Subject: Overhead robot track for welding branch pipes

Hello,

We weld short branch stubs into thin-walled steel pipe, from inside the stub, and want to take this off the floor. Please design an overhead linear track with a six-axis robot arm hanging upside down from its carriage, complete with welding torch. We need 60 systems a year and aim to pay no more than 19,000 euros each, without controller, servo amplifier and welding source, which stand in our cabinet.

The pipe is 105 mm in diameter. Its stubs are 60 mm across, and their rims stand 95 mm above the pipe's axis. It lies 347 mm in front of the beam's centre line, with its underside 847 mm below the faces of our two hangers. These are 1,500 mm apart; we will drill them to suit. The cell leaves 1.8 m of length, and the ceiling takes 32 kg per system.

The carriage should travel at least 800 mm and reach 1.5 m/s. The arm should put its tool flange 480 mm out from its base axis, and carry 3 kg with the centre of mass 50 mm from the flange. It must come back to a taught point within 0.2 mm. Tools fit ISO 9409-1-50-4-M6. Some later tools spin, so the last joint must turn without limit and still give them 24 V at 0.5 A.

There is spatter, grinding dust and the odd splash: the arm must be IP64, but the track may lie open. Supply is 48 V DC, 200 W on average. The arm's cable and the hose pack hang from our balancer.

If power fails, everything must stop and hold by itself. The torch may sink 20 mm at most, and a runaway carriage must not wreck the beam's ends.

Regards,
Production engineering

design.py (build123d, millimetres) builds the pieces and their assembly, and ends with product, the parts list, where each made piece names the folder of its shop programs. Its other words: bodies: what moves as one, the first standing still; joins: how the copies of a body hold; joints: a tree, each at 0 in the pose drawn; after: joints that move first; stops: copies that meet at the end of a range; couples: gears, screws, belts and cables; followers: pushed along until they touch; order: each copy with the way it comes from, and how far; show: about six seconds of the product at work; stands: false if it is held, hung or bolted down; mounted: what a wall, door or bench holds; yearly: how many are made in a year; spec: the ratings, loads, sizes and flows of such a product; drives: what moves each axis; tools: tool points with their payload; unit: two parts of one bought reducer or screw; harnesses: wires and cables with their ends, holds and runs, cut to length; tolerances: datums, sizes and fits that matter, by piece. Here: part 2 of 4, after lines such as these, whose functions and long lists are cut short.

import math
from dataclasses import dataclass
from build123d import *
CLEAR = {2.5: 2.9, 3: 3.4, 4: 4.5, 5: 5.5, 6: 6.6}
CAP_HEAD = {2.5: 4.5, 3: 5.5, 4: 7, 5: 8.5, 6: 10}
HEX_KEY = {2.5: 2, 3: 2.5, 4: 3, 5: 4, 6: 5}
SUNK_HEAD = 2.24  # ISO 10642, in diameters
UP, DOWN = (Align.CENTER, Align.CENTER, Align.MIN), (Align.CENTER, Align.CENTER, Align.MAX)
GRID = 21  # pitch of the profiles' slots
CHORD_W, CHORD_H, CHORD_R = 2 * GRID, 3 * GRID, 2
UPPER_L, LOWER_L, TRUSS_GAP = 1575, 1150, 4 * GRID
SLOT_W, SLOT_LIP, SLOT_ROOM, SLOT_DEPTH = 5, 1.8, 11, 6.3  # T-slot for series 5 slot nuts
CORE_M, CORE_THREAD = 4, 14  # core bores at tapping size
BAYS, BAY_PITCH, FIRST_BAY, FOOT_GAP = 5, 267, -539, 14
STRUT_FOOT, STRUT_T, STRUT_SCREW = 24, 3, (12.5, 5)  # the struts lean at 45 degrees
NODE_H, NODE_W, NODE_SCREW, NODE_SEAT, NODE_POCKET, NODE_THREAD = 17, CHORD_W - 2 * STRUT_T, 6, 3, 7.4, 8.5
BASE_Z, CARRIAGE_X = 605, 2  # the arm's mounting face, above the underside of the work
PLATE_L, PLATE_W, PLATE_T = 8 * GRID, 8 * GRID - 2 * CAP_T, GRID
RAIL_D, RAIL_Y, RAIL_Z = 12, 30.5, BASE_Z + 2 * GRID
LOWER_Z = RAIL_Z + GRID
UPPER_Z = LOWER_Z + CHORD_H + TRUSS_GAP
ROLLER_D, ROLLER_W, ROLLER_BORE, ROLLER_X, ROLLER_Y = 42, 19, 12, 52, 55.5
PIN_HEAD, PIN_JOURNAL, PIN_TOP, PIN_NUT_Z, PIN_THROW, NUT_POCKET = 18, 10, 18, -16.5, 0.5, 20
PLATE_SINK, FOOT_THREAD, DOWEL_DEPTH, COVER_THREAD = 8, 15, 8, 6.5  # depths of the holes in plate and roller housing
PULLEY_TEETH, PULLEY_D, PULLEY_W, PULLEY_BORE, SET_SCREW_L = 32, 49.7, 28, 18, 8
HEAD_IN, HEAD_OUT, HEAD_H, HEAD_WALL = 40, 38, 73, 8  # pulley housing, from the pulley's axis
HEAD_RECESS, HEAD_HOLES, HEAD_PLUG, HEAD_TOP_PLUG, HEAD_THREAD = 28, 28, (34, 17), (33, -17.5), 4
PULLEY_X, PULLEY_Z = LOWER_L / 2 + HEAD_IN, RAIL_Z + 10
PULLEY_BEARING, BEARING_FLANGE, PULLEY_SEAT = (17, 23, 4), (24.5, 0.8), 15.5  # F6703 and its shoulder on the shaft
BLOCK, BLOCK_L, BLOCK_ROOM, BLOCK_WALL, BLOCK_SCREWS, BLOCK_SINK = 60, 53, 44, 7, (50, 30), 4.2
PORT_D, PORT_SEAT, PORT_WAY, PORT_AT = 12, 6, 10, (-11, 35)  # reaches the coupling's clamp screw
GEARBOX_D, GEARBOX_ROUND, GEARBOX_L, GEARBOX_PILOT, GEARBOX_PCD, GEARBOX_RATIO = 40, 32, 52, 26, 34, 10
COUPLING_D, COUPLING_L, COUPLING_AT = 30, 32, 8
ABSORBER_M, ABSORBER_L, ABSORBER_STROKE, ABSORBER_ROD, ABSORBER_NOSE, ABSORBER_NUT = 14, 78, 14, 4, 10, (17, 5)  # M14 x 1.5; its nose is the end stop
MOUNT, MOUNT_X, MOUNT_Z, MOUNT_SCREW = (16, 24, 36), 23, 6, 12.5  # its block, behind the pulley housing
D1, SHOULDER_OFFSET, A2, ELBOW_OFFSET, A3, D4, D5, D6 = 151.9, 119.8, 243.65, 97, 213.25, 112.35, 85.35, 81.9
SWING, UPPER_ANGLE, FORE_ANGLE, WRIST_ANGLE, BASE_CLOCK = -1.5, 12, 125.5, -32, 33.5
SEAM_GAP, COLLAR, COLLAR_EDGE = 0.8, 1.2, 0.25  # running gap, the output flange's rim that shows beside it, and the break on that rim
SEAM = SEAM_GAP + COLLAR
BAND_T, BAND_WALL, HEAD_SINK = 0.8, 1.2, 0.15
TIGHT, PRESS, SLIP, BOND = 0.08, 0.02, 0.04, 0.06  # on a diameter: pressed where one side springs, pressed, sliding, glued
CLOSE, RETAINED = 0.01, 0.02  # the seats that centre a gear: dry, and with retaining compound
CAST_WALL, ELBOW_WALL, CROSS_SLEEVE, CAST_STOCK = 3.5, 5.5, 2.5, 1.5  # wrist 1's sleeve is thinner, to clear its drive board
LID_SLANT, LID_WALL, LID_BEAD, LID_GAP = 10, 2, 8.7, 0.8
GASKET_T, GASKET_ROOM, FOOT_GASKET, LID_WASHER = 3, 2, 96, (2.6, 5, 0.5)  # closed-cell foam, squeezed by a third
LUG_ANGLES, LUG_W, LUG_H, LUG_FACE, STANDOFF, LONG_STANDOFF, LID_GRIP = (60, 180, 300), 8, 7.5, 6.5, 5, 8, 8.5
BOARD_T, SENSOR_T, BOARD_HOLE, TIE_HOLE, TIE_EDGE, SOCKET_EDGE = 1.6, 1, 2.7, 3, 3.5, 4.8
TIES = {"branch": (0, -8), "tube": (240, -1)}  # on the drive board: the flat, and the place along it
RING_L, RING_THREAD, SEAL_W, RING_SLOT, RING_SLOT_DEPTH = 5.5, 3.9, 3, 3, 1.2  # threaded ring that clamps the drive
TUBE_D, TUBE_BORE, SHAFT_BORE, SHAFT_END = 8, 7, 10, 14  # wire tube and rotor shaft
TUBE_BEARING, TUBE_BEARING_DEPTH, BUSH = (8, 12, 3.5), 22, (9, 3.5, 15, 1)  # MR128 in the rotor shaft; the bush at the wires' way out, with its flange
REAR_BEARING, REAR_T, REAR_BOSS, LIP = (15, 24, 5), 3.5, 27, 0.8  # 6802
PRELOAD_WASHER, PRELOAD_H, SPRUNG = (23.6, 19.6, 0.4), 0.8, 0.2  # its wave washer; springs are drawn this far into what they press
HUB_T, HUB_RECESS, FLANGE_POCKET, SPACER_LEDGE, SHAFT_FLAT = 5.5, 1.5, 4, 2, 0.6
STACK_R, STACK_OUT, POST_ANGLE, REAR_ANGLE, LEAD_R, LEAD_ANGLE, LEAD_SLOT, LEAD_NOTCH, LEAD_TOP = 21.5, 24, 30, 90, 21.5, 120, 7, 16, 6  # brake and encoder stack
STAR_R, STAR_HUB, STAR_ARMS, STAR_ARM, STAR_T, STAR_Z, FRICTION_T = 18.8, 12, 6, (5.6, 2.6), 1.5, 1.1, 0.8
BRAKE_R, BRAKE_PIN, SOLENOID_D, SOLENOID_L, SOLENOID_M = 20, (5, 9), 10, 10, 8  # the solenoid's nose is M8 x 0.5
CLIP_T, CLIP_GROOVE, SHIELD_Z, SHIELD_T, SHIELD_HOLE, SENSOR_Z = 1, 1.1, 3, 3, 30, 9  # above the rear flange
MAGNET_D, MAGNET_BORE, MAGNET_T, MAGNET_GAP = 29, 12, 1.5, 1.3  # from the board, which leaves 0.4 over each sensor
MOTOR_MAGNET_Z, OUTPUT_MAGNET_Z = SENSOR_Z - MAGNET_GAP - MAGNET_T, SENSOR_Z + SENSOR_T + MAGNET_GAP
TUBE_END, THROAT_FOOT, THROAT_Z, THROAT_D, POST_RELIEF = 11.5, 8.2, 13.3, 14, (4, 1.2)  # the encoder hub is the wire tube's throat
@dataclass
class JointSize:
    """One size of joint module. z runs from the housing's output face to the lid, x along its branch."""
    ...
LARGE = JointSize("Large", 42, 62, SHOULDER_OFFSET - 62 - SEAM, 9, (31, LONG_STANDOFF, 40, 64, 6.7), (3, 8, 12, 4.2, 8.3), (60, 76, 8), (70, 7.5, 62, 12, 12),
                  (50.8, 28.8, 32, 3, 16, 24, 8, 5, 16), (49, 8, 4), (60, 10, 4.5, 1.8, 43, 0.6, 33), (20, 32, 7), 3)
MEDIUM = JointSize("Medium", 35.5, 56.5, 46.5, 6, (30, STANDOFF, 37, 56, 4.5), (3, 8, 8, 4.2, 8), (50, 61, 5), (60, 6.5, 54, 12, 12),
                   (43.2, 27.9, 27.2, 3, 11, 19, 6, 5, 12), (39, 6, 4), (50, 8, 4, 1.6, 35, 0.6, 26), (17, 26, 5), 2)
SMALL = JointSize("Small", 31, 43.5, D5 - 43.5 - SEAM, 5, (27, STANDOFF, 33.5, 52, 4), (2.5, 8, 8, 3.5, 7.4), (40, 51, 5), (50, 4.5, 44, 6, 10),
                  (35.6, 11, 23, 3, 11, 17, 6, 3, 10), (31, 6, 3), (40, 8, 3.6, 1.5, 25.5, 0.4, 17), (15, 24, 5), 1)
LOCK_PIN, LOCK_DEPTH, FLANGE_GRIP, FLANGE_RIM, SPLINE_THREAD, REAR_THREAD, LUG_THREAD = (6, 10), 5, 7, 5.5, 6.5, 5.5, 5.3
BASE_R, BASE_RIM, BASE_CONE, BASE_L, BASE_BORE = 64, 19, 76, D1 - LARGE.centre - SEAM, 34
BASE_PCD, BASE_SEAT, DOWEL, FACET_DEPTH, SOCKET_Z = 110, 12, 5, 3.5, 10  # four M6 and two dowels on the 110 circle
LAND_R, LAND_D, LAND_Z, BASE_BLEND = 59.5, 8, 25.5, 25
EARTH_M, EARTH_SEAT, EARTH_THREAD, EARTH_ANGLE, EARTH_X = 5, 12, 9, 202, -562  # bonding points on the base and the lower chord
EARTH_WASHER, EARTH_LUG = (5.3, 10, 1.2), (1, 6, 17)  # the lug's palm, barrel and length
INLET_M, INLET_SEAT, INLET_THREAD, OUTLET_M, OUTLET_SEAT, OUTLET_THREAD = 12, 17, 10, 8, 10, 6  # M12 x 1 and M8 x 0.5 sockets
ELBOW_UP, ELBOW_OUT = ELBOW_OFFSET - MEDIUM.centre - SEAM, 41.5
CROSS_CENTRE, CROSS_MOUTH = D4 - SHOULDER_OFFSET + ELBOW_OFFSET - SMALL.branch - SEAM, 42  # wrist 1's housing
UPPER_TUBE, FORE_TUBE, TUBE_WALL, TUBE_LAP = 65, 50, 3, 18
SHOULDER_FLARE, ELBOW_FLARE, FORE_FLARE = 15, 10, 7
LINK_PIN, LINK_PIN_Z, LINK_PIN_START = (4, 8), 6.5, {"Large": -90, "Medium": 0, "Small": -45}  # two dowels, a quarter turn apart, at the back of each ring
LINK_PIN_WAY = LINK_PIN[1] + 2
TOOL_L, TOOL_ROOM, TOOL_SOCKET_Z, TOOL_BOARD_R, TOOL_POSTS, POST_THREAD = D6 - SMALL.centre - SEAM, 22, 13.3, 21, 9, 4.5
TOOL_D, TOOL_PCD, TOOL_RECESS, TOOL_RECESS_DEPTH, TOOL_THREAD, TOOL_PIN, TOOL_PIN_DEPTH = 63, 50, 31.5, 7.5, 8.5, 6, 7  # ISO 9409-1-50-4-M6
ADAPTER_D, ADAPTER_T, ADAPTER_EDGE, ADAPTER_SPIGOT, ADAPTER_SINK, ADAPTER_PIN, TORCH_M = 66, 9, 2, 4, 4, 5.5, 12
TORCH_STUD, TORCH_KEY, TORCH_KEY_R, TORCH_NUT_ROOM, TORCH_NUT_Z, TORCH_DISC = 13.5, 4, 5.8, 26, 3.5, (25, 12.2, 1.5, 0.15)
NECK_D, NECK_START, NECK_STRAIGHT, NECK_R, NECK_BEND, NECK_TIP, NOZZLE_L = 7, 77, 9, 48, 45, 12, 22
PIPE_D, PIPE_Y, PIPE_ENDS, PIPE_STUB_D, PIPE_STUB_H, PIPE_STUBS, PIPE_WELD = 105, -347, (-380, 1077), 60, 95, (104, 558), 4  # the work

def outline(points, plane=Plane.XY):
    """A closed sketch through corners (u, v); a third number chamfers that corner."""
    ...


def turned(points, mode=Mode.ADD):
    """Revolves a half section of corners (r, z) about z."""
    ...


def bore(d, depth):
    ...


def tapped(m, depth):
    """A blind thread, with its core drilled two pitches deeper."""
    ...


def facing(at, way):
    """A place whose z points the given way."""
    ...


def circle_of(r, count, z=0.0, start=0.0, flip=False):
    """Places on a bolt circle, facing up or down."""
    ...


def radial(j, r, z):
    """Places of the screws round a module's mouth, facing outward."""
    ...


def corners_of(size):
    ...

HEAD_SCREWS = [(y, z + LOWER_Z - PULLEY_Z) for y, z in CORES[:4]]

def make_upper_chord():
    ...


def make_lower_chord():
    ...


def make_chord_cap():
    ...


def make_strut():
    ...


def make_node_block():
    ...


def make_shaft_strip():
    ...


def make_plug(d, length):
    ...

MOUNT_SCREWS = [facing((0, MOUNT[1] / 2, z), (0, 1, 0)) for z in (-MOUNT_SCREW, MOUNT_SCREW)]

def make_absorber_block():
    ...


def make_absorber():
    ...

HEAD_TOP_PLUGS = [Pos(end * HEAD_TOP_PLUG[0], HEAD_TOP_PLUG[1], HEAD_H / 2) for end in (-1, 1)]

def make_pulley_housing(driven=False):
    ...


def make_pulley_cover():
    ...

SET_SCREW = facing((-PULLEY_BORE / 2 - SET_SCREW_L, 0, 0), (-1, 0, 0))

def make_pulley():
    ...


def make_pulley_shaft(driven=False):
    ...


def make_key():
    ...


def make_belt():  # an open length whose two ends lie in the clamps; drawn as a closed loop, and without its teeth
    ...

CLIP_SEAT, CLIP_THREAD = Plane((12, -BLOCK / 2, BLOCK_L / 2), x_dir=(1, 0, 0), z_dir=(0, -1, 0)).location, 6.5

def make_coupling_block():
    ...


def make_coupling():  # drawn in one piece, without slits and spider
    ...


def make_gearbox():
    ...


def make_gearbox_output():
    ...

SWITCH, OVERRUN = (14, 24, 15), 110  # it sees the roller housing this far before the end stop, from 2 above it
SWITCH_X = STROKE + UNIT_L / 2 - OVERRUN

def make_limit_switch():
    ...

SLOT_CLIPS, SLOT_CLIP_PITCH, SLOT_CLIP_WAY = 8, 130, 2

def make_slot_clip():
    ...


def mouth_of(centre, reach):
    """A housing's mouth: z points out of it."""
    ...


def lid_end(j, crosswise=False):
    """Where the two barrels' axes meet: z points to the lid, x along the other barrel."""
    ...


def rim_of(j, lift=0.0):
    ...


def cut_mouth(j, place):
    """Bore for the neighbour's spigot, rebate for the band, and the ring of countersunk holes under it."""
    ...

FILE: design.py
def make_lid(j):
    r, low, lean = j.r - 0.2, j.rim - 12, math.cos(math.radians(LID_SLANT))
    with BuildPart() as lid:
        turned([(0, low), (r, low), (r, j.rim), (r - 1, j.top), (0, j.top)])
        fillet(lid.edges().sort_by(Axis.Z)[-1], j.r / 6)
        split(bisect_by=Plane(rim_of(j, LID_GAP)))
        for grow, height, mode in ((1.3, LID_BEAD, Mode.ADD), (0.4, j.skirt + LID_GAP / lean, Mode.SUBTRACT)):  # the bead laps over the housing's rim
            with BuildSketch(Plane(Pos(0, 0, -j.skirt) * rim_of(j))):
                Ellipse((j.r + grow) / lean, j.r + grow)
            extrude(amount=height, dir=(0, 0, 1), mode=mode)
        with BuildPart(mode=Mode.SUBTRACT):  # and gives way to the branch
            with BuildSketch(Plane.YZ):
                Circle(j.mouth_r + j.blend)
            extrude(amount=j.r + 2)
            split(bisect_by=Plane(rim_of(j, LID_GAP / 2)), keep=Keep.BOTTOM)
        with BuildPart(mode=Mode.SUBTRACT) as room:
            turned([(0, low), (r - LID_WALL, low), (r - LID_WALL, j.rim), (r - 1 - LID_WALL, j.top - LID_WALL), (0, j.top - LID_WALL)])
            fillet(room.edges().sort_by(Axis.Z)[-1], j.r / 6 - LID_WALL)
            with BuildSketch(Plane.XY.offset(pillar_z(j))):  # pillars for the screws
                with PolarLocations(j.lug_r + LUG_W / 2, 3, LUG_ANGLES[0]):
                    SlotCenterToCenter(LUG_W, LUG_W - 0.6)
            extrude(amount=j.top, mode=Mode.SUBTRACT)
        with Locations(circle_of(j.lug_r, 3, pillar_z(j) + LID_GRIP, LUG_ANGLES[0])):
            bore(CLEAR[2.5], LID_GRIP)
            Cylinder(2.7, j.top, align=UP, mode=Mode.SUBTRACT)
    return lid.part


def pillar_z(j):
    return j.board + BOARD_T + j.post


def make_gasket(j):
    with BuildPart() as gasket:
        with BuildSketch():
            for r, mode in ((j.r - 0.1, Mode.ADD), (j.r - 2.8, Mode.SUBTRACT)):
                SlotOverall(2 * r / math.cos(math.radians(LID_SLANT)), 2 * r, mode=mode)
        extrude(amount=GASKET_T)
    return gasket.part


def make_foot_gasket():  # closes the base against the carriage
    with BuildPart() as gasket:
        Cylinder(FOOT_GASKET / 2 - 0.2, GASKET_T, align=UP)
    return gasket.part


def make_band(j):  # stretched into its rebate, between two shoulders; drawn at its free size
    return make_sleeve(2 * (j.mouth_r - BAND_WALL), 2 * j.mouth_r, j.band)


BASE_MOUTH = Pos(0, 0, BASE_L)
BASE_SOCKET = facing((-BASE_R + 1.5, 0, SOCKET_Z), (-1, 0, 0))
BASE_EARTH = Rot(0, 0, EARTH_ANGLE) * Plane((BASE_R - 0.5, 0, SOCKET_Z), x_dir=(0, 1, 0), z_dir=(1, 0, 0)).location
FACET = Plane((BASE_R - FACET_DEPTH, 0, BASE_RIM), x_dir=(0, 1, 0), z_dir=(BASE_CONE - BASE_RIM, 0, BASE_R - FACET_DEPTH - LARGE.mouth_r - 0.2))
FACET_W, FACET_L = 60, (BASE_CONE - BASE_RIM - 0.5) / FACET.z_dir.X


def make_base():
    with BuildPart() as base:
        with BuildSketch(Plane.XZ) as section:
            add(outline([(BASE_BORE, GASKET_ROOM, 0.5), (FOOT_GASKET / 2, GASKET_ROOM), (FOOT_GASKET / 2, 0, 0.3), (BASE_R, 0, 0.5), (BASE_R, BASE_RIM),
                         (LARGE.mouth_r, BASE_CONE), (LARGE.mouth_r, BASE_L), (BASE_BORE, BASE_L)]))
            fillet(section.vertices().sort_by_distance((BASE_R, BASE_RIM))[0], BASE_BLEND)
        revolve(axis=Axis.Z)
        cut_mouth(LARGE, BASE_MOUTH)
        with BuildSketch(FACET):  # flat for the rating plate
            Rectangle(FACET_W, 2 * FACET_L)
        extrude(amount=10, mode=Mode.SUBTRACT)
        with Locations(circle_of(BASE_PCD / 2, 4, BASE_L, 45)):
            bore(CAP_HEAD[6] + 1, BASE_L - BASE_SEAT)
            bore(CLEAR[6], BASE_L)
        with Locations(circle_of(LAND_R, 4, BASE_L, 45)):  # blunts the lip where each counterbore runs out
            bore(LAND_D, BASE_L - LAND_Z)
        with Locations(circle_of(BASE_PCD / 2, 2, 0, 90, flip=True)):
            bore(DOWEL + 0.1, DOWEL_DEPTH)
        with Locations(BASE_SOCKET):
            Cylinder(INLET_SEAT / 2, 3, align=UP, mode=Mode.SUBTRACT)
            bore(INLET_M, INLET_THREAD)
            bore(INLET_M - 1, BASE_R - BASE_BORE + 2)
        with Locations(BASE_EARTH):  # left bare
            Cylinder(EARTH_SEAT / 2, 1, align=UP, mode=Mode.SUBTRACT)
            tapped(EARTH_M, EARTH_THREAD)
    return base.part


ELBOW_MOUTHS = Pos(0, 0, ELBOW_UP), mouth_of(0, ELBOW_OUT)


def elbow_body(wall=0.0, past=0.0):
    """The elbow's outside or, less a wall, its core; the legs run on past the mouths."""
    r, tip = MEDIUM.mouth_r - wall, SMALL.mouth_r - wall
    with BuildPart() as body:
        with BuildSketch(Plane.XZ):
            with BuildLine():
                RadiusArc((0, -r), (-r, 0), r)
                Polyline((-r, 0), (-r, ELBOW_UP + past), (0, ELBOW_UP + past), (0, -r))
            make_face()
        revolve(axis=Axis.Z)
        revolve(outline([(5, 0), (5, 0.7 - r), (ELBOW_OUT - SMALL.band, -tip), (ELBOW_OUT + past, -tip), (ELBOW_OUT + past, 0)], Plane.XZ), Axis.X)
    return body.part


def make_elbow():
    with BuildPart() as elbow:
        add(elbow_body())
        add(elbow_body(ELBOW_WALL, 1), mode=Mode.SUBTRACT)
        cut_mouth(MEDIUM, ELBOW_MOUTHS[0])
        cut_mouth(SMALL, ELBOW_MOUTHS[1])
    return elbow.part


def ring_bore(j, tube_d):
    return min(tube_d / 2 - TUBE_WALL - 3, j.spigot_r - FLANGE_RIM - 0.5)


def link_pins(j, tube_d, z):
    """Places of a ring's two dowels, on the tube's skin."""
    return [place * Rot(0, 90, 0) for place in circle_of(tube_d / 2, 4, z, LINK_PIN_START[j.name])[:2]]


def make_link_ring(j, tube_d, flare):
    """Flared end of a link tube: one spigot is screwed into a mouth, the other bonded and dowelled into the tube."""
    spigot, lap = j.spigot_r - SLIP / 2, tube_d / 2 - TUBE_WALL + 0.5 - BOND / 2
    hole = ring_bore(j, tube_d)
    with BuildPart() as ring:
        turned([(spigot - FLANGE_RIM, -j.spigot_l), (spigot, -j.spigot_l, 0.5), (spigot, 0), (j.mouth_r + 0.5, 0, 0.5), (j.mouth_r + 0.5, flare * 0.25),
                (tube_d / 2 + 1, flare * 0.75), (tube_d / 2, flare), (lap, flare), (lap, flare + TUBE_LAP, 0.5), (hole, flare + TUBE_LAP, 0.5), (hole, 3), (spigot - FLANGE_RIM, 0)])
        with Locations(radial(j, j.spigot_r, -j.screws[3])):
            bore(j.screws[0], FLANGE_RIM + 0.3)
        with Locations(link_pins(j, tube_d, flare + LINK_PIN_Z)):  # reamed right through the wall
            bore(LINK_PIN[0], LINK_PIN_WAY)
    return ring.part


def make_link_tube(j, d, length):
    r, seat = d / 2, d / 2 - TUBE_WALL + 0.5
    with BuildPart() as tube:
        turned([(seat, 0, 0.4), (r, 0), (r, length), (seat, length, 0.4), (seat, length - TUBE_LAP - 1), (r - TUBE_WALL, length - TUBE_LAP - 2),
                (r - TUBE_WALL, TUBE_LAP + 2), (seat, TUBE_LAP + 1)])
        with Locations(link_pins(j, d, LINK_PIN_Z) + link_pins(j, d, length - LINK_PIN_Z)):
            bore(*LINK_PIN)
    return tube.part


HOLDER_T, HOLDER_HOLE, HOLDER_TIGHT = 3, {"Large": 3.8, "Small": 2.8}, 0.8


def make_cable_holder(j, tube_d):
    """Rubber disc in a link ring, which grips the bus."""
    return make_sleeve(HOLDER_HOLE[j.name], 2 * ring_bore(j, tube_d) + HOLDER_TIGHT, HOLDER_T)


TOOL_MOUTH = Rot(180, 0, 0)
TOOL_SOCKET = facing((SMALL.mouth_r - 1, 0, TOOL_SOCKET_Z), (1, 0, 0))


def make_tool_flange():
    r, room = SMALL.mouth_r, SMALL.spigot_r - 1
    with BuildPart() as flange:
        turned([(room, 0), (r, 0), (r, TOOL_L - 8), (TOOL_D / 2, TOOL_L - 4), (TOOL_D / 2, TOOL_L, 0.5), (TOOL_RECESS / 2, TOOL_L, 0.5),
                (TOOL_RECESS / 2, TOOL_L - TOOL_RECESS_DEPTH), (0, TOOL_L - TOOL_RECESS_DEPTH), (0, TOOL_ROOM), (room, TOOL_ROOM)])
        cut_mouth(SMALL, TOOL_MOUTH)
        with Locations(circle_of(TOOL_PCD / 2, 4, TOOL_L, 45)):
            tapped(6, TOOL_THREAD)
        with Locations((TOOL_PCD / 2, 0, TOOL_L)):
            bore(TOOL_PIN, TOOL_PIN_DEPTH)
        with Locations(circle_of(TOOL_POSTS, 2, TOOL_ROOM, 90, flip=True)):
            tapped(2.5, POST_THREAD)
        with Locations(TOOL_SOCKET):
            Cylinder(OUTLET_SEAT / 2, 2, align=UP, mode=Mode.SUBTRACT)
            bore(OUTLET_M, OUTLET_THREAD)
    return flange.part


# ================================================================ inside a joint
def make_motor_housing(j):
    """Carries circular spline, front bearing and stator."""
    fit, od, rim = j.bore_r - RETAINED / 2, j.motor[0], j.motor[3]
    with BuildPart() as case:
        turned([(j.spline[0] / 2, j.z_skirt, 0.3), (fit, j.z_skirt), (fit, j.z_seat, 0.4), (j.can_r, j.z_seat), (j.can_r, j.z_can, 0.4), ((od + BOND) / 2, j.z_can, 0.3),
                ((od + BOND) / 2, j.z_stack), (od / 2 - rim + 0.5, j.z_stack), (od / 2 - rim + 0.5, j.z_web), (j.front[1] / 2, j.z_web, 0.3), (j.front[1] / 2, j.z_gear + LIP),
                (j.front[1] / 2 - 1.3, j.z_gear + LIP), (j.front[1] / 2 - 1.3, j.z_gear), (j.spline[0] / 2, j.z_gear)])
        with Locations(spline_screws(j, j.z_gear)):
            tapped(3, SPLINE_THREAD)
        with Locations(circle_of(j.rear_r, 3, j.z_can, REAR_ANGLE)):
            tapped(2.5, REAR_THREAD)
        with Locations(facing((j.bore_r, 0, j.z_lock), (1, 0, 0))):
            bore(LOCK_PIN[0], LOCK_DEPTH)
        if j is SMALL:  # clears the tips of the encoder's screws
            with Locations(circle_of(STACK_R, 3, j.z_can, POST_ANGLE)):
                bore(*POST_RELIEF)
    return case.part


def make_bearing_spacer(j):
    """Lies between the motor housing and the crossed roller bearing's outer ring, and seats a ring that is smaller than the bore."""
    fit, room, seat, mouth, ledge = j.bore_r - CLOSE / 2, j.spline[0] / 2 + 0.15, j.cross[1] / 2, RING_L + 0.5, j.z_cross + SPACER_LEDGE
    cup = [(room, ledge), (seat - SPACER_LEDGE, ledge), (seat - SPACER_LEDGE, j.z_cross), (seat, j.z_cross), (seat, mouth, 0.3), (fit, mouth)]
    with BuildPart() as spacer:
        turned([*(cup if seat < fit else [(room, j.z_cross), (fit, j.z_cross)]), (fit, j.z_skirt, 0.3), (room, j.z_skirt)])
    return spacer.part


def spline_screws(j, z):
    return circle_of(j.spline[2] / 2, j.spline[3], z, 180 / j.spline[3], flip=True)


def lead_notch(inner):
    """The way out for the motor's leads."""
    with BuildSketch() as notch:
        with Locations(Rot(0, 0, LEAD_ANGLE) * Pos(inner + 20, 0)):
            SlotOverall(40, LEAD_SLOT)
    return notch.sketch


def make_rear_flange(j):
    seat, pilot, low = REAR_BEARING[1] / 2, j.motor[0] / 2, j.z_bearing - j.z_can
    with BuildPart() as flange:
        turned([(seat, low, 0.3), (REAR_BOSS / 2, low), (REAR_BOSS / 2, -0.6), (pilot, -0.6), (pilot, 0), (j.can_r, 0), (j.can_r, REAR_T, 0.4),
                (seat - 1.3, REAR_T), (seat - 1.3, REAR_T - LIP), (seat, REAR_T - LIP)])
        with PolarLocations(j.rear_r, 3, REAR_ANGLE):
            Hole(CLEAR[2.5] / 2)
        with PolarLocations(STACK_R, 3, POST_ANGLE):
            Hole(2.5 / 2)
        extrude(lead_notch(LEAD_NOTCH), 2 * REAR_T, both=True, mode=Mode.SUBTRACT)
    return flange.part


def make_rotor_shaft(j):
    front, rotor, rear, end = j.front[0] / 2, (j.motor[6] - BOND) / 2, REAR_BEARING[0] / 2, (SHAFT_END - SLIP) / 2
    plug, seat = (j.plug_d - RETAINED) / 2, (TUBE_BEARING[1] - CLOSE) / 2
    clutch, groove, floor = j.z_rear + STAR_Z - FRICTION_T, j.z_rear + j.clip_z, j.z_shaft + TUBE_BEARING_DEPTH
    top = j.z_rear + MOTOR_MAGNET_Z + MAGNET_T  # the encoder ring is glued flush with it
    shoulder = j.z_gear + (-0.3 if j.plug_d < j.front[0] else 0.3)  # a lead-in, where bearing and wave generator have one bore
    collar = [(front + 1.2, j.z_web), (front + 1.2, j.z_web + 1), (rotor + 1.5, j.z_web + 1), (rotor + 1.5, j.z_stack - 1)]
    with BuildPart() as shaft:
        turned([(seat, j.z_shaft, 0.3), (plug, j.z_shaft, 0.3), (plug, j.z_gear - 0.3), (front, shoulder), (front, j.z_web), *collar, (rotor, j.z_stack - 1),
                (rotor, j.z_bearing - 0.8), (min(rotor, rear + 1) - 0.1, j.z_bearing - 0.5), (min(rotor, rear + 1) - 0.1, j.z_bearing), (rear, j.z_bearing),
                (rear, clutch), (end, clutch), (end, groove - 0.1), (6.7, groove - 0.1), (6.7, groove + CLIP_T), (end, groove + CLIP_T),
                (end, top, 0.3), (SHAFT_BORE / 2, top), (SHAFT_BORE / 2, floor), (seat, floor)])
        with Locations((plug, 0, j.z_gear - 0.3)):  # one flat drives the wave generator
            Box(2 * SHAFT_FLAT, j.plug_d, j.spline[1], align=DOWN, mode=Mode.SUBTRACT)
        with Locations((end, 0, clutch)):  # the other, the brake's friction washers
            Box(2 * SHAFT_FLAT, SHAFT_END, SENSOR_Z, align=UP, mode=Mode.SUBTRACT)
    return shaft.part


def cup_circle(j, z, flip=False):
    return circle_of(j.cup[5] / 2, j.cup[6], z, 180 / j.cup[6], flip)


def make_output_hub(j):
    """Its pilot centres the flexspline, and its bore the wire tube."""
    r, pilot, top, floor = (j.cross[0] - RETAINED) / 2, (j.cup[4] - CLOSE) / 2, j.z_cup + j.cup[3] - 0.3, j.z_hub + HUB_RECESS
    with BuildPart() as hub:
        turned([(TUBE_D / 2, floor, 0.3), (j.heads_r, floor), (j.heads_r, j.z_hub), (r, j.z_hub, 0.4), (r, j.z_cross), (j.neck_r, j.z_cross), (j.neck_r, j.z_cup),
                (pilot, j.z_cup), (pilot, top, 0.3), (TUBE_D / 2, top)])
        with Locations(cup_circle(j, 0)):
            Hole(CLEAR[j.cup[7]] / 2)
        with PolarLocations(j.hub[0] / 2, j.hub[1]):
            Hole(j.hub[2] / 2)
    return hub.part


def make_cup_ring(j):
    """Tapped ring inside the flexspline, so that the hub is screwed on from outside once the gear is meshed."""
    with BuildPart() as ring:
        Cylinder(j.cup[2] / 2, j.cup[7], align=UP)
        Hole(j.cup[4] / 2)
        with Locations(cup_circle(j, 0)):
            Hole(j.cup[7] / 2)
    return ring.part


def make_output_flange(j):
    spigot, end, floor, pilot = j.spigot_r - SLIP / 2, -SEAM - j.spigot_l, j.z_hub - FLANGE_GRIP, (j.cross[0] - SLIP) / 2
    with BuildPart() as flange:
        turned([(BUSH[0] / 2, floor, 0.5), (j.neck_r - 2.5, floor), (j.neck_r - 2.5, -SEAM), (spigot - FLANGE_RIM, -SEAM - 1), (spigot - FLANGE_RIM, end, 0.5), (spigot, end, 0.5),
                (spigot, -SEAM), (j.mouth_r, -SEAM, COLLAR_EDGE), (j.mouth_r, -SEAM_GAP, COLLAR_EDGE), (j.neck_r, -SEAM_GAP), (j.neck_r, RING_L, 0.5), (pilot, RING_L), (pilot, j.z_hub, 0.3),
                (j.heads_r, j.z_hub), (j.heads_r, j.z_hub - FLANGE_POCKET), (BUSH[0] / 2, j.z_hub - FLANGE_POCKET)])
        with PolarLocations(j.hub[0] / 2, j.hub[1]):
            Hole(CLEAR[j.hub[2]] / 2)
        with Locations(radial(j, j.spigot_r, -SEAM - j.screws[3])):
            bore(j.screws[0], FLANGE_RIM + 0.3)
    return flange.part


def make_clamp_ring(j):
    seal = j.neck_r + 2.5
    with BuildPart() as ring:
        turned([(seal, 0, 0.3), (j.thread / 2, 0, 0.5), (j.thread / 2, RING_L - 1, 0.5), (j.bore_r - 0.2, RING_L - 1), (j.bore_r - 0.2, RING_L), (seal, RING_L),
                (seal, RING_L - 1), (seal - 1, RING_L - 1), (seal - 1, SEAL_W + 0.5), (seal, SEAL_W + 0.5)])
        with PolarLocations(j.bore_r, 4, 45):  # for the pin spanner
            Box(12, RING_SLOT, 2 * RING_SLOT_DEPTH, mode=Mode.SUBTRACT)
    return ring.part


def wire_tube_skin(j):
    r, top = (TUBE_D - SLIP) / 2, j.z_rear + TUBE_END
    return [(r, j.z_tube), (r, top - 0.8), (r - 0.2, top)]


def make_wire_tube(j):
    """Turns with the output: it shields the wires and carries the output's magnet, and the rotor shaft is sealed and borne on it."""
    with BuildPart() as tube:
        turned([(TUBE_BORE / 2, j.z_tube), *wire_tube_skin(j), (TUBE_BORE / 2, j.z_rear + TUBE_END)])
    return tube.part


def make_encoder_hub():
    """Seats the output's magnet, and keeps the wires off the tube's edge."""
    seat, floor = (MAGNET_BORE - SLIP) / 2, TUBE_END + 0.3
    with BuildPart() as hub:
        turned([(TUBE_D / 2, THROAT_FOOT, 0.3), (THROAT_D / 2, THROAT_FOOT), (THROAT_D / 2, OUTPUT_MAGNET_Z), (seat, OUTPUT_MAGNET_Z), (seat, THROAT_Z, 0.3),
                (TUBE_BORE / 2, THROAT_Z, 0.8), (TUBE_BORE / 2, floor), (TUBE_D / 2, floor)])
    return hub.part


def make_wire_bush():
    outside, length, flange, t = BUSH
    with BuildPart() as bush:
        turned([(TUBE_BORE / 2, -t, 0.5), (flange / 2, -t), (flange / 2, 0), (outside / 2, 0), (outside / 2, length - t, 0.3), (TUBE_BORE / 2, length - t)])
    return bush.part


def make_star_wheel():
    root, tip = (width / 2 for width in STAR_ARM)
    arm = outline([(STAR_HUB - 1, -root), (STAR_R, -tip), (STAR_R, tip), (STAR_HUB - 1, root)])
    with BuildPart() as wheel:
        with BuildSketch() as star:
            Circle(STAR_HUB)
            with PolarLocations(0, STAR_ARMS, 180 / STAR_ARMS):
                add(arm)
            fillet(star.vertices(), 0.6)
            Circle(SHAFT_END / 2 + 0.05, mode=Mode.SUBTRACT)
        extrude(amount=STAR_T)
    return wheel.part


def make_friction_washer():
    """One lies on each side of the star wheel, keyed to the shaft. At a friction of 0.18 each disc spring gives 28 N m at the joint:
    the brakes slip at 84, 56 and 28 N m, over twice the worst load and under what the gears bear for a moment."""
    with BuildPart() as washer:
        with BuildSketch():
            Circle(STAR_HUB)
            Circle(SHAFT_END / 2 + 0.05, mode=Mode.SUBTRACT)
            with Locations((SHAFT_END / 2 + 0.05, 0)):
                Rectangle(2 * SHAFT_FLAT, SHAFT_END / 2)
        extrude(amount=FRICTION_T)
    return washer.part


def make_disc_spring(size, sprung=0.0):
    outside, inside, t, cone = size
    with BuildPart() as disc:
        turned([(outside / 2, 0), (outside / 2, t), (inside / 2, cone + sprung + t), (inside / 2, cone + sprung)])
    return disc.part


def make_preload_washer():
    """Takes up the end play of the rotor's two bearings."""
    outside, inside, t = PRELOAD_WASHER
    wave = (PRELOAD_H + SPRUNG - t) / 2
    rims = [Edge.make_spline([Vector(d / 2, 0, wave + wave * math.cos(math.radians(3 * a))).rotate(Axis.Z, a) for a in range(0, 360, 10)], periodic=True) for d in (inside, outside)]
    with BuildPart() as washer:
        extrude(Face.make_surface_from_curves(*rims), t, dir=(0, 0, 1))
    return washer.part


def make_shield():
    """Steel plate between motor and encoder, which carries the brake's solenoid."""
    notch = lead_notch(LEAD_R - 3.5)
    with BuildPart() as shield:
        with BuildSketch():
            Circle(BRAKE_R + SOLENOID_D / 2)
            Circle(SHIELD_HOLE / 2, mode=Mode.SUBTRACT)
            add(notch, mode=Mode.SUBTRACT)
            with PolarLocations(STACK_R, 3, POST_ANGLE):
                Circle(CLEAR[2.5] / 2, mode=Mode.SUBTRACT)
        extrude(amount=SHIELD_T)
        with Locations((BRAKE_R, 0)):
            Hole(SOLENOID_M / 2)
    return shield.part


def make_encoder_board():
    notch = lead_notch(LEAD_R - 3.5)
    with BuildPart() as board:
        with BuildSketch():
            Circle(STACK_OUT)
            Circle(THROAT_D / 2 + 0.5, mode=Mode.SUBTRACT)
            add(notch, mode=Mode.SUBTRACT)
            with Locations((BRAKE_R + 10, 0)):
                SlotCenterToCenter(20, 11, mode=Mode.SUBTRACT)
            with PolarLocations(STACK_R, 3, POST_ANGLE):
                Circle(BOARD_HOLE / 2, mode=Mode.SUBTRACT)
        extrude(amount=SENSOR_T)
    return board.part


def at_flat(j, angle, along, out=0.0, z=0.0):
    """A place by one of the drive board's three flats."""
    return Rot(0, 0, angle) * Pos(j.flat + out, along, z)


def make_drive_board(j):
    with BuildPart() as board:
        with BuildSketch():
            Circle(j.r - CAST_WALL - 0.8)
            RegularPolygon(j.flat, 3, major_radius=False, rotation=LUG_ANGLES[0], mode=Mode.INTERSECT)  # the wires pass the flats
            with PolarLocations(j.lug_r, 3, LUG_ANGLES[0]):
                Circle(BOARD_HOLE / 2, mode=Mode.SUBTRACT)
            with Locations([at_flat(j, *tie, -TIE_EDGE) for tie in TIES.values()]):
                Circle(TIE_HOLE / 2, mode=Mode.SUBTRACT)
        extrude(amount=BOARD_T)
    return board.part


def make_tool_board():
    with BuildPart() as board:
        Cylinder(TOOL_BOARD_R, BOARD_T, align=UP)
        with PolarLocations(TOOL_POSTS, 2, 90):
            Hole(BOARD_HOLE / 2)
    return board.part


def make_circular_spline(j):
    with BuildPart() as ring:
        turned([(j.cup[0] / 2 + 0.05, 0), ((j.spline[0] - CLOSE) / 2, 0, 0.4), ((j.spline[0] - CLOSE) / 2, -j.spline[1], 0.4), (j.cup[0] / 2 + 0.05, -j.spline[1])])
        with Locations(spline_screws(j, -j.spline[1])):
            bore(CLEAR[3], j.spline[1])
    return ring.part


def make_flexspline(j):
    pitch, length, boss, thick, hole = j.cup[:5]
    r, wall = pitch / 2 - 0.1, 0.5
    with BuildPart() as cup:
        turned([(hole / 2, 0), (boss / 2, 0), (boss / 2, 0.8), (r, 0.8, 1.2), (r, length - 0.4), (r - wall, length - 0.4), (r - wall, 0.8 + wall, 1),
                (boss / 2, 0.8 + wall), (boss / 2, thick), (hole / 2, thick)])
        with Locations(cup_circle(j, 0)):
            Hole(CLEAR[j.cup[7]] / 2)
    return cup.part


def make_wave_generator(j):
    r, low = j.cup[0] / 2 - 0.7, 0.3 - j.spline[1]
    with BuildPart() as plug:  # the groove lies between the races of its thin bearing
        turned([(j.plug_d / 2, low), (r, low, 0.3), (r, -0.3), (r - 1, -0.3), (r - 1, -1.3), (r - 3.5, -1.3), (r - 3.5, -0.3), (j.plug_d / 2, -0.3)])
        with Locations((j.plug_d / 2, 0, low)):
            Box(2 * SHAFT_FLAT, j.plug_d / 2, -0.3 - low, align=UP)
    return plug.part


def make_stator(j):
    od, stack, coil, rim, hole = j.motor[:5]
    outer, inner = od / 2 - rim, hole / 2 + 1.3
    with BuildPart() as stator:
        turned([(hole / 2, 0), (inner, 0), (inner, -coil, 1), (outer, -coil, 1), (outer, 0), (od / 2, 0, 0.3), (od / 2, stack), (outer, stack),
                (outer, stack + coil, 1), (inner, stack + coil, 1), (inner, stack), (hole / 2, stack)])
        with Locations((0, 0, -coil), (0, 0, stack + coil)):  # between the coils
            with PolarLocations(od / 2 - 4, 12 if j is SMALL else 18, 15 if j is SMALL else 10):
                Box(12, 0.8, coil, mode=Mode.SUBTRACT)
        with Locations(Rot(0, 0, LEAD_ANGLE) * Pos(LEAD_R, 0, stack + coil - 1.5)):  # sleeve round the three leads
            if j is SMALL:
                with Locations((-4, 0, 0)):
                    Box(1.6, 3, 5, align=UP)
                with Locations((-2, 0, 2.8)):
                    Box(4, 3, 2.2, align=UP)
            else:
                Box(5, 3, 1.2, align=UP)
                Box(2, 3, 4, align=UP)
            with Locations((0, 0, 2.8)):
                Box(2.4, 5, LEAD_TOP + REAR_T - 0.5, align=UP)
    return stator.part


def make_rotor(j):
    stack, hole, gap, inside = j.motor[1], *j.motor[4:]
    with BuildPart() as rotor:
        turned([(inside / 2, -1, 0.3), (hole / 2 - gap, -1), (hole / 2 - gap, stack + 0.5), (inside / 2, stack + 0.5)])
        with PolarLocations(hole / 2 - gap, 14 if j is SMALL else 20):  # between the magnets
            Box(3, 0.5, 4 * stack, mode=Mode.SUBTRACT)
    return rotor.part


def make_cross_ring(j, ring):
    inside, outside, w = j.cross
    p, h, c = (inside + outside) / 4, w / 4, w / 2
    with BuildPart() as race:
        if ring == "inner":  # the row of crossed rollers is its ridge
            turned([(inside / 2, 0, 0.3), (p - 0.25, 0), (p - 0.25, c - h), (p + 0.2, c - h), (p + 0.2 + h, c), (p + 0.2, c + h), (p - 0.25, c + h), (p - 0.25, w), (inside / 2, w, 0.3)])
        else:
            turned([(p + 0.25, 0), (outside / 2, 0, 0.3), (outside / 2, w, 0.3), (p + 0.25, w), (p + 0.25, c + h), (p + 0.25 + h, c), (p + 0.25, c - h)])
    return race.part


def make_lip_seal(r, seat):
    with BuildPart() as seal:
        turned([(r + 0.4, 0), (seat, 0), (seat, SEAL_W, 0.3), (seat - 0.8, SEAL_W), (seat - 0.8, 1), (r + 0.9, 1), (r + 0.6, SEAL_W - 0.4), (r, SEAL_W - 0.8)])
    return seal.part


def make_seal(j):
    return make_lip_seal(j.neck_r, j.neck_r + 2.5)


def make_solenoid():
    guide = (BRAKE_PIN[0] + BOND) / 2
    with BuildPart() as coil:
        turned([(guide, -SHIELD_T), (SOLENOID_M / 2, -SHIELD_T), (SOLENOID_M / 2, 0), (SOLENOID_D / 2, 0), (SOLENOID_D / 2, SOLENOID_L, 0.5), (0, SOLENOID_L),
                (0, SOLENOID_L - 1), (guide, SOLENOID_L - 1)])
    return coil.part


def make_slip_ring(half):
    with BuildPart() as capsule:
        if half == "case":
            turned([(0, -16), ((TUBE_BORE - BOND) / 2, -16, 0.4), ((TUBE_BORE - BOND) / 2, 0), (2.55, 0), (2.55, -12), (0, -12)])
        else:
            turned([(0, -11.95), (2.5, -11.95), (2.5, 2), (0, 2)])
    return capsule.part


STAY_T, STAY_Z = 1, 14


def make_slip_ring_stay():
    with BuildPart() as stay:
        with BuildSketch():
            Circle(4.5)
            with Locations((STACK_R / 2, 0)):
                SlotCenterToCenter(STACK_R, 5.4)
            Circle(2.55, mode=Mode.SUBTRACT)
            with Locations((STACK_R, 0)):
                Circle(CLEAR[2.5] / 2, mode=Mode.SUBTRACT)
        extrude(amount=STAY_T)
    return stay.part


# ================================================================ torch and work
def make_torch_adapter():
    spigot = (TOOL_RECESS - SLIP) / 2
    with BuildPart() as disc:
        turned([(0, -ADAPTER_SPIGOT), (spigot, -ADAPTER_SPIGOT, 0.5), (spigot, 0), (ADAPTER_D / 2, 0, 0.8), (ADAPTER_D / 2, ADAPTER_T), (0, ADAPTER_T)])
        fillet(disc.edges().filter_by(GeomType.CIRCLE).sort_by(Axis.Z)[-1], ADAPTER_EDGE)
        Hole(TORCH_M / 2)
        with BuildSketch():  # keyway that clocks the torch
            with Locations((TORCH_KEY_R / 2, 0)):
                SlotCenterToCenter(TORCH_KEY_R, TORCH_KEY)
        extrude(amount=ADAPTER_T, mode=Mode.SUBTRACT)
        with Locations((0, 0, TORCH_NUT_Z)):  # its nut stays clear of the flange; a disc spring keeps it tight as the laminate settles
            bore(TORCH_NUT_ROOM, ADAPTER_T)
        with Locations(circle_of(TOOL_PCD / 2, 4, ADAPTER_T, 45)):
            bore(CLEAR[6], ADAPTER_T)
            bore(CAP_HEAD[6] + 1, ADAPTER_SINK)
        with Locations(facing((TOOL_PCD / 2, 0, 0), (0, 0, -1))):
            bore(TOOL_PIN + 0.1, ADAPTER_PIN)
    return disc.part


def make_torch_body():
    with BuildPart() as body:
        turned([(0, -TORCH_STUD), (TORCH_M / 2, -TORCH_STUD, 1), (TORCH_M / 2, 0), (8, 0), (8, 22), (10.5, 22, 1), (10.5, 46, 1), (9, 46), (9, 52), (11, 52, 1), (11, 62, 1.5), (7, 62), (7, NECK_START, 1), (0, NECK_START)])
        with Locations((TORCH_KEY_R, 0)):  # round key in its stud
            Cylinder((TORCH_KEY - SLIP) / 2, ADAPTER_T - TORCH_NUT_Z - 0.5, align=DOWN)
        with BuildSketch(Plane.XY.offset(6)):
            RegularPolygon(11.5, 6)
        extrude(amount=11)
        with Locations(circle_of(10.5, 2, 22, 90)):  # spanner flats
            Box(2, 12, 17, align=UP, mode=Mode.SUBTRACT)
        with Locations(facing((0, 17, 11.5), (0, 1, 0))):  # port for the hose pack
            Cylinder(4.5, 9, align=DOWN)
            bore(5, 5)
    return body.part


NECK_END = Pos(0, -NECK_R, NECK_STRAIGHT) * Rot(NECK_BEND, 0, 0) * Pos(0, NECK_R, NECK_TIP)

def make_torch_neck():
    with BuildPart() as neck:
        with BuildLine(Plane.YZ):
            Line((0, 0), (0, NECK_STRAIGHT))
            bend = JernArc((0, NECK_STRAIGHT), (0, 1), NECK_R, NECK_BEND)
            PolarLine(bend @ 1, NECK_TIP, 90 + NECK_BEND)
        with BuildSketch():
            Circle(NECK_D / 2)
        sweep()
    return neck.part


def make_torch_nozzle():
    with BuildPart() as nozzle:
        turned([(0, 0), (4.5, 0, 0.8), (4.5, NOZZLE_L - 6), (3.2, NOZZLE_L), (2.6, NOZZLE_L), (2.6, 6), (0.5, 6), (0.5, NOZZLE_L + 5), (0, NOZZLE_L + 5)])
    return nozzle.part


def make_pipe():
    with BuildPart() as pipe:
        for wall, mode in ((0, Mode.ADD), (1.5, Mode.SUBTRACT)):
            with BuildSketch(Plane.YZ.offset(PIPE_ENDS[0])):
                Circle(PIPE_D / 2 - wall)
            extrude(amount=PIPE_ENDS[1] - PIPE_ENDS[0], mode=mode)
            with Locations([(x, 0) for x in PIPE_STUBS]):
                Cylinder(PIPE_STUB_D / 2 - wall, PIPE_STUB_H, align=UP, mode=mode)
            if not wall:  # the weld round each stub
                fillet([e for e in pipe.edges() if e.geom_type not in (GeomType.LINE, GeomType.CIRCLE)], PIPE_WELD)
    return pipe.part


# ================================================================ standard parts
def make_screw(kind, m, length):
    r = m / 2
    head = {"cap": [(r, 0), (CAP_HEAD[m] / 2, 0), (CAP_HEAD[m] / 2, m, m / 10), (0, m)],
            "button": [(r, 0), (min(0.94 * m, 5.25), 0), (min(0.94 * m, 5.25), 0.08 * m), (0.72 * m, 0.36 * m), (0.4 * m, 0.55 * m), (0, 0.55 * m)],
            "sunk": [(r, r - SUNK_HEAD * r), (SUNK_HEAD * r, 0), (0, 0)],
            "set": [(r, 0), (0, 0)]}[kind]
    with BuildPart() as screw:
        turned([(0, -length), (r, -length, m / 10), *head])
        with BuildSketch(Plane.XY.offset(head[-1][1])):
            RegularPolygon({"cap": HEX_KEY[m], "set": r}.get(kind, 0.64 * m) / 2, 6, major_radius=False)
        extrude(amount=-0.45 * m, mode=Mode.SUBTRACT)
    return screw.part


def make_sleeve(inside, outside, length):
    with BuildPart() as sleeve:
        Cylinder(outside / 2, length, align=UP)
        Hole(inside / 2)
    return sleeve.part


def make_rod(d, length):
    with BuildPart() as rod:
        Cylinder(d / 2, length, align=UP)
        chamfer(rod.edges().filter_by(GeomType.CIRCLE), d / 10)
    return rod.part


def make_nut(m, flats, height):
    with BuildPart() as nut:
        with BuildSketch():
            RegularPolygon(flats / 2, 6, major_radius=False)
            Circle(m / 2, mode=Mode.SUBTRACT)
        extrude(amount=height)
    return nut.part


def make_slot_nut(m):
    half = [(2.4, 0.8), (2.4, 0), (4, 0), (4, -2.4), (2.7, -3.7)]
    with BuildPart() as nut:
        extrude(outline(half + [(-u, v) for u, v in reversed(half)], Plane.YZ.offset(-4)), 11.5, dir=(1, 0, 0))
        Hole(m / 2)
    return nut.part


def make_earth_lug():
    palm, barrel, length = EARTH_LUG
    with BuildPart() as lug:
        Cylinder(EARTH_WASHER[1] / 2, palm, align=UP)
        with Locations((length / 2, 0)):
            Box(length, barrel - 1, palm, align=UP)
        with Locations(facing((length, 0, barrel / 2 + 0.2), (1, 0, 0))):
            Cylinder(barrel / 2, length / 2, align=DOWN)
        Hole(EARTH_WASHER[0] / 2)
    return lug.part


def make_standoff(length):
    with BuildPart() as standoff:
        with BuildSketch():
            RegularPolygon(2.5, 6, major_radius=False)
        extrude(amount=length)
        Cylinder(2.5 / 2, 4.5, align=DOWN)
        with Locations((0, 0, length)):
            bore(2.5, 3.8)
    return standoff.part


def make_ball_ring(size, ring, flange=None):  # balls and seals are drawn as part of the outer ring
    inside, outside, w = size
    split_r = inside / 2 + (outside - inside) * 0.16
    with BuildPart() as race:
        if ring == "inner":
            turned([(inside / 2, 0, 0.2), (split_r, 0), (split_r, w), (inside / 2, w, 0.2)])
        else:
            turned([(split_r + 0.05, 0), (outside / 2, 0, 0.3), (outside / 2, w, 0.3), (split_r + 0.05, w)])
        if flange:
            turned([(split_r + 0.05, w - flange[1]), (flange[0] / 2, w - flange[1]), (flange[0] / 2, w), (split_r + 0.05, w)])
    return race.part


def make_circlip(groove):
    with BuildPart() as clip:
        with BuildSketch():
            with Locations((-0.3, 0)):
                Circle(groove / 2 + 1.8)
            with Locations((groove / 2 + 1.6, 0)):
                RectangleRounded(3.6, 8, 1.2)
                Rectangle(8, 1.2, mode=Mode.SUBTRACT)
                with GridLocations(0, 4.4, 1, 2):
                    Circle(0.85, mode=Mode.SUBTRACT)
            Circle(groove / 2, mode=Mode.SUBTRACT)
        extrude(amount=CLIP_T)
    return clip.part


def make_socket(m, flange, inside):
    with BuildPart() as socket:
        turned([(0, -inside), (m / 2, -inside), (m / 2, 0), (flange / 2, 0), (flange / 2, 2.5, 0.4), (m / 2, 2.5), (m / 2, 0.8 * m), (m / 2 - 1.2, 0.8 * m), (m / 2 - 1.2, 2), (0, 2)])
    return socket.part


# ================================================================ where things stand
FLIP = Rot(180, 0, 0)
CARRIAGE = Pos(CARRIAGE_X, 0, BASE_Z)
BELT_ENDS = [CARRIAGE * Pos(0, 0, PLATE_T) * Rot(0, 0, turn) for turn in (180, 0)]
UNITS = [Pos(CARRIAGE_X, 0, RAIL_Z) * Rot(0, 0, turn) * Pos(0, ROLLER_Y) for turn in (180, 0)]  # front, rear
PINS = [unit * Pos(x, 0) for unit in UNITS for x in (-ROLLER_X, ROLLER_X)]
ROLLERS = PINS[:2] + [pin * Pos(PIN_THROW, 0) for pin in PINS[2:]]
HEADS = [Rot(0, 0, turn) * Pos(-PULLEY_X, 0, PULLEY_Z) for turn in (0, 180)]  # drive, return
AXLES = [head * Rot(90, 0, 0) for head in HEADS]
AXLE_ENDS = [axle * side for axle in AXLES for side in (Pos(), FLIP)]
BLOCK_AT = AXLES[0] * Pos(0, 0, CHORD_W / 2)
GEARBOX_AT = BLOCK_AT * Pos(0, 0, BLOCK_L)
SERVO_AT = GEARBOX_AT * Pos(0, 0, GEARBOX_L)
SWITCHES = [Plane((x, CHORD_W / 2, LOWER_Z + GRID), x_dir=(-1, 0, 0), z_dir=(0, 1, 0)).location for x in (-SWITCH_X, SWITCH_X)]
CLIP_ROW = [SWITCHES[1] * Pos(58 + k * SLOT_CLIP_PITCH, 0) for k in range(SLOT_CLIPS)]
CHORD_EARTH = Plane((EARTH_X, CHORD_W / 2, LOWER_Z + GRID), x_dir=(-1, 0, 0), z_dir=(0, 1, 0)).location
MOUNTS = [Pos(end * (PULLEY_X - MOUNT_X), (CHORD_W + MOUNT[1]) / 2, PULLEY_Z + MOUNT_Z) for end in (-1, 1)]
ABSORBERS = [facing((end * (LOWER_L / 2 - ABSORBER_NOSE), mount.position.Y, mount.position.Z), (-end, 0, 0)) for end, mount in zip((-1, 1), MOUNTS)]
FEET = [Pos(FIRST_BAY + k * BAY_PITCH, 0, LOWER_Z + CHORD_H / 2) * Rot(0, 0, turn) * Pos(FOOT_GAP, 0) for k in range(BAYS) for turn in (180, 0)]
NODES = FEET + [foot * Pos(STRUT_FOOT + TRUSS_GAP, 0, TRUSS_GAP) * Rot(0, 180, 0) for foot in FEET]
NODE_BOLTS = [node * Pos(NODE_SCREW, y * GRID / 2) for node in NODES for y in (-1, 1)]
STRUT_SIDES = (-(CHORD_W - STRUT_T) / 2, (CHORD_W - STRUT_T) / 2)

PLUMB = Vector(0, 0, -1)
ACROSS = Vector(1, 0, 0).rotate(Axis.Z, SWING)  # along J2, J3 and J4


def leaning(angle):
    return PLUMB.rotate(Axis((0, 0, 0), ACROSS), -angle)


UPPER_WAY, FORE_WAY, WRIST_WAY, TOOL_WAY = map(leaning, (UPPER_ANGLE, FORE_ANGLE, WRIST_ANGLE, WRIST_ANGLE + 90))
P1 = CARRIAGE.position + PLUMB * D1
P2 = P1 + ACROSS * SHOULDER_OFFSET
P3 = P2 + UPPER_WAY * A2
ELBOW_AT = Plane(P3 - ACROSS * ELBOW_OFFSET, x_dir=FORE_WAY, z_dir=ACROSS).location
P4 = ELBOW_AT.position + FORE_WAY * A3
P5 = P4 + ACROSS * (D4 - SHOULDER_OFFSET + ELBOW_OFFSET)
P6 = P5 + WRIST_WAY * D5
BASE_AT = CARRIAGE * Rot(0, 0, BASE_CLOCK + 225) * FLIP
TOOL_AT = Plane(P6 + TOOL_WAY * (D6 - TOOL_L), x_dir=ACROSS, z_dir=TOOL_WAY).location
ADAPTER_AT = TOOL_AT * Pos(0, 0, TOOL_L)
TORCH_AT = ADAPTER_AT * Pos(0, 0, ADAPTER_T)
TOOL_BOARD_AT = TOOL_AT * Pos(0, 0, TOOL_ROOM - 3) * FLIP


@dataclass
class Module:
    """A joint module in its place, and the bodies that its housing and its output belong to."""
    name: str
    size: JointSize
    centre: Vector
    inward: Vector
    branch: Vector
    mate: Location  # the mouth that its output flange is screwed into
    case: str
    output: str
    crosswise: bool = False

    def __post_init__(self):
        j = self.size
        depth, reach = (CROSS_CENTRE, CROSS_MOUTH) if self.crosswise else (j.centre, j.branch)
        self.at = Plane(self.centre - self.inward * depth, x_dir=self.branch, z_dir=self.inward).location
        self.mouth = self.at * mouth_of(depth, reach)
        self.lid = self.at * lid_end(j, self.crosswise)
        self.board = self.lid * Pos(0, 0, j.board)
        self.rear = self.at * Pos(0, 0, j.z_rear)
        self.out = self.mate * Pos(0, 0, SEAM)


J1 = Module("base", LARGE, P1, PLUMB, ACROSS, BASE_AT * BASE_MOUTH, "shoulder", "carriage")
J2 = Module("shoulder", LARGE, P2, ACROSS, UPPER_WAY, J1.mouth, "upper arm", "shoulder")
J3 = Module("elbow", MEDIUM, P3, ACROSS, -UPPER_WAY, ELBOW_AT * ELBOW_MOUTHS[0], "upper arm", "forearm")
J6 = Module("wrist 3", SMALL, P6, -TOOL_WAY, -WRIST_WAY, TOOL_AT * TOOL_MOUTH, "outer wrist", "tool")
J5 = Module("wrist 2", SMALL, P5, -WRIST_WAY, -ACROSS, J6.mouth, "inner wrist", "outer wrist")
J4 = Module("wrist 1", SMALL, P4, -ACROSS, -FORE_WAY, J5.mouth, "forearm", "inner wrist", crosswise=True)
MODULES = [J1, J2, J3, J4, J5, J6]
SLIP_AT = J6.rear * Pos(0, 0, THROAT_Z)
FORE_MOUTHS = [ELBOW_AT * ELBOW_MOUTHS[1], J4.mouth * Rot(0, 0, 180)]
LINK_PINS = [mouth * place for mouth, j, d, flare in ((J2.mouth, LARGE, UPPER_TUBE, SHOULDER_FLARE), (J3.mouth, MEDIUM, UPPER_TUBE, ELBOW_FLARE),
                                                      *((mouth, SMALL, FORE_TUBE, FORE_FLARE) for mouth in FORE_MOUTHS)) for place in link_pins(j, d, flare + LINK_PIN_Z)]
HOLDERS = [J2.mouth * Pos(0, 0, SHOULDER_FLARE + 10), J4.mouth * Pos(0, 0, FORE_FLARE + 10)]
GROMMET_AT, CLIP_AT = BASE_AT * BASE_SOCKET * Pos(0, 0, BASE_BORE - BASE_R + 2), BLOCK_AT * CLIP_SEAT
EARTHS = [CHORD_EARTH, BASE_AT * BASE_EARTH]
MOUTHS = {"Large": [J1.mate, J1.mouth, J2.mouth], "Medium": [J3.mouth, J3.mate], "Small": [*FORE_MOUTHS, J5.mouth, J6.mouth, J6.mate]}


def at_each(piece, places):
    return [place * piece for place in places]


def fitted(j, make, where="at", z=None, *more):
    """A piece of one joint size in each module of that size, at a level of its stack."""
    return at_each(make(j, *more), [getattr(m, where) * Pos(0, 0, z or 0) for m in MODULES if m.size is j])


def stacked(piece, places, where="rear"):
    """A piece that all six modules share."""
    return at_each(piece, [getattr(m, where) * place for m in MODULES for place in (places(m.size) if callable(places) else places)])


def screwed(j, piece, where, places):
    return at_each(piece, [getattr(m, where) * place for m in MODULES if m.size is j for place in places])


def mouth_screws(j):
    return at_each(make_screw("sunk", *j.screws[:2]), [mouth * place for mouth in MOUTHS[j.name] for place in radial(j, j.mouth_r - BAND_T - HEAD_SINK, -j.screws[3])])


def bands(j, mouths):
    return at_each(make_band(j), [mouth * Pos(0, 0, -j.band) for mouth in mouths])


def gear_screws(j):
    return screwed(j, make_screw("cap", 3, j.spline[4]), "at", spline_screws(j, j.z_gear - j.spline[1]))


def cup_screws(j):
    return screwed(j, make_screw("cap", *j.cup[7:]), "out", cup_circle(j, j.z_hub + HUB_RECESS, flip=True))


def flange_screws(j):
    return screwed(j, make_screw("cap", j.hub[2], 12), "out", circle_of(j.hub[0] / 2, j.hub[1], j.z_hub - FLANGE_GRIP, flip=True))


def front_bearing(j, ring):
    return make_ball_ring(j.front, ring)


def tube_bearing_seat(j):
    return [Pos(0, 0, j.z_shaft + TUBE_BEARING_DEPTH - TUBE_BEARING[2])]


def on_lugs(j, z):
    return circle_of(j.lug_r, 3, z, LUG_ANGLES[0])


def on_posts(z):
    return circle_of(STACK_R, 3, z, POST_ANGLE + 120)


if __name__ == "__main__":
    assembly = Compound(children=[
        Pos(0, 0, UPPER_Z) * make_upper_chord(),  # Upper chord-1
        Pos(0, 0, LOWER_Z) * make_lower_chord(),  # Lower chord-1
        Pos(-UPPER_L / 2, 0, UPPER_Z) * Plane.YZ.location * make_chord_cap(),  # Chord cap-1
        *at_each(make_node_block(), NODES),  # Node block
        *at_each(make_screw("cap", 4, 8), [bolt * Pos(0, 0, NODE_SEAT) for bolt in NODE_BOLTS]),  # Node screw
        *at_each(make_slot_nut(4), [bolt * Pos(0, 0, -SLOT_LIP) for bolt in NODE_BOLTS + SWITCHES]),  # Slot nut
        *at_each(make_strut(), [Pos(0, y) * foot * Plane.XZ.offset(-STRUT_T / 2).location for y in STRUT_SIDES for foot in FEET]),  # Strut
        *at_each(make_screw("button", 4, 10), [facing((node * Pos(STRUT_SCREW[0], 0, STRUT_SCREW[1])).position + (0, y * CHORD_W / 2, 0), (0, y, 0)) for y in (-1, 1) for node in NODES]),  # Strut screw
        *at_each(make_shaft_strip(), [Rot(0, 0, turn) * Pos(0, CHORD_W / 2, RAIL_Z) for turn in (180, 0)]),  # Shaft strip
        *at_each(make_rod(RAIL_D, LOWER_L), [facing((-LOWER_L / 2, y, RAIL_Z), (1, 0, 0)) for y in (-RAIL_Y, RAIL_Y)]),  # Guide shaft
        *at_each(make_limit_switch(), SWITCHES),  # Limit switch
        *at_each(make_screw("cap", 4, 20), [switch * Pos(0, 0, SWITCH[2]) for switch in SWITCHES]),  # Switch screw
        *at_each(make_slot_clip(), CLIP_ROW),  # Slot clip
        CHORD_EARTH * Pos(0, 0, -SLOT_LIP) * make_slot_nut(EARTH_M),  # Earth nut-1
        *at_each(make_sleeve(*EARTH_WASHER), EARTHS),  # Earth washer
        *at_each(make_earth_lug(), [earth * Pos(0, 0, EARTH_WASHER[2]) for earth in EARTHS]),  # Earth lug
        *at_each(make_screw("cap", EARTH_M, 8), [earth * Pos(0, 0, EARTH_WASHER[2] + EARTH_LUG[0]) for earth in EARTHS]),  # Earth screw
        HEADS[0] * make_pulley_housing(driven=True),  # Pulley housing-1
        HEADS[1] * make_pulley_housing(),  # Return housing-1
        *at_each(make_screw("cap", CORE_M, 20), [head * facing((HEAD_IN - HEAD_WALL, y, z), (-1, 0, 0)) for head in HEADS for y, z in HEAD_SCREWS]),  # Core screw
        *at_each(make_screw("button", 3, 3), [head * facing((HEAD_PLUG[0], CHORD_W / 2, HEAD_PLUG[1]), (0, 1, 0)) for head in HEADS]),  # Blanking screw
        *at_each(make_screw("button", 3, 3), [HEADS[0] * place for place in HEAD_TOP_PLUGS]),  # Blanking screw
        *at_each(make_pulley_cover(), [head * Plane.YZ.offset(-HEAD_OUT).location for head in HEADS]),  # Pulley cover
        *at_each(make_absorber_block(), MOUNTS),  # Absorber block
        *at_each(make_screw("cap", 5, 30), [mount * place for mount in MOUNTS for place in MOUNT_SCREWS]),  # Absorber screw
        *at_each(make_absorber(), ABSORBERS),  # Shock absorber
        *at_each(make_rod(ABSORBER_ROD, 2 * ABSORBER_STROKE), [absorber * Pos(0, 0, -ABSORBER_STROKE) for absorber in ABSORBERS]),  # Absorber rod
        *at_each(make_nut(ABSORBER_M, *ABSORBER_NUT), [mount * facing((end * MOUNT[0] / 2, 0, 0), (end, 0, 0)) for end, mount in zip((-1, 1), MOUNTS)]),  # Absorber nut
        *at_each(make_pulley(), AXLES),  # Pulley
        AXLES[0] * make_pulley_shaft(driven=True),  # Drive shaft-1
        AXLES[1] * make_pulley_shaft(),  # Return shaft-1
        *at_each(make_key(), AXLES),  # Pulley key
        *at_each(make_screw("set", 4, SET_SCREW_L), [axle * SET_SCREW for axle in AXLES]),  # Pulley set screw
        *at_each(make_ball_ring(PULLEY_BEARING, "inner"), [end * Pos(0, 0, PULLEY_SEAT) for end in AXLE_ENDS]),  # Pulley bearing inner ring
        *at_each(make_ball_ring(PULLEY_BEARING, "outer", BEARING_FLANGE), [end * Pos(0, 0, PULLEY_SEAT) for end in AXLE_ENDS]),  # Pulley bearing outer ring
        *at_each(make_circlip(PULLEY_BEARING[0] - 0.8), [end * Pos(0, 0, PULLEY_SEAT + PULLEY_BEARING[2] + 0.1) for end in AXLE_ENDS]),  # Pulley circlip
        Pos(0, 0, PULLEY_Z) * make_belt(),  # Belt-1
        BLOCK_AT * make_coupling_block(),  # Coupling block-1
        *at_each(make_screw("cap", 4, 55), [BLOCK_AT * Pos(x, y, BLOCK_L - BLOCK_SINK) for x, y in corners_of(BLOCK_SCREWS)]),  # Block screw
        BLOCK_AT * facing((PORT_AT[0], BLOCK / 2, PORT_AT[1]), (0, -1, 0)) * make_plug(PORT_D, PORT_SEAT),  # Port plug-1
        BLOCK_AT * Pos(0, 0, COUPLING_AT) * make_coupling(),  # Coupling-1
        GEARBOX_AT * make_gearbox(),  # Gearbox-1
        GEARBOX_AT * make_gearbox_output(),  # Gearbox output-1
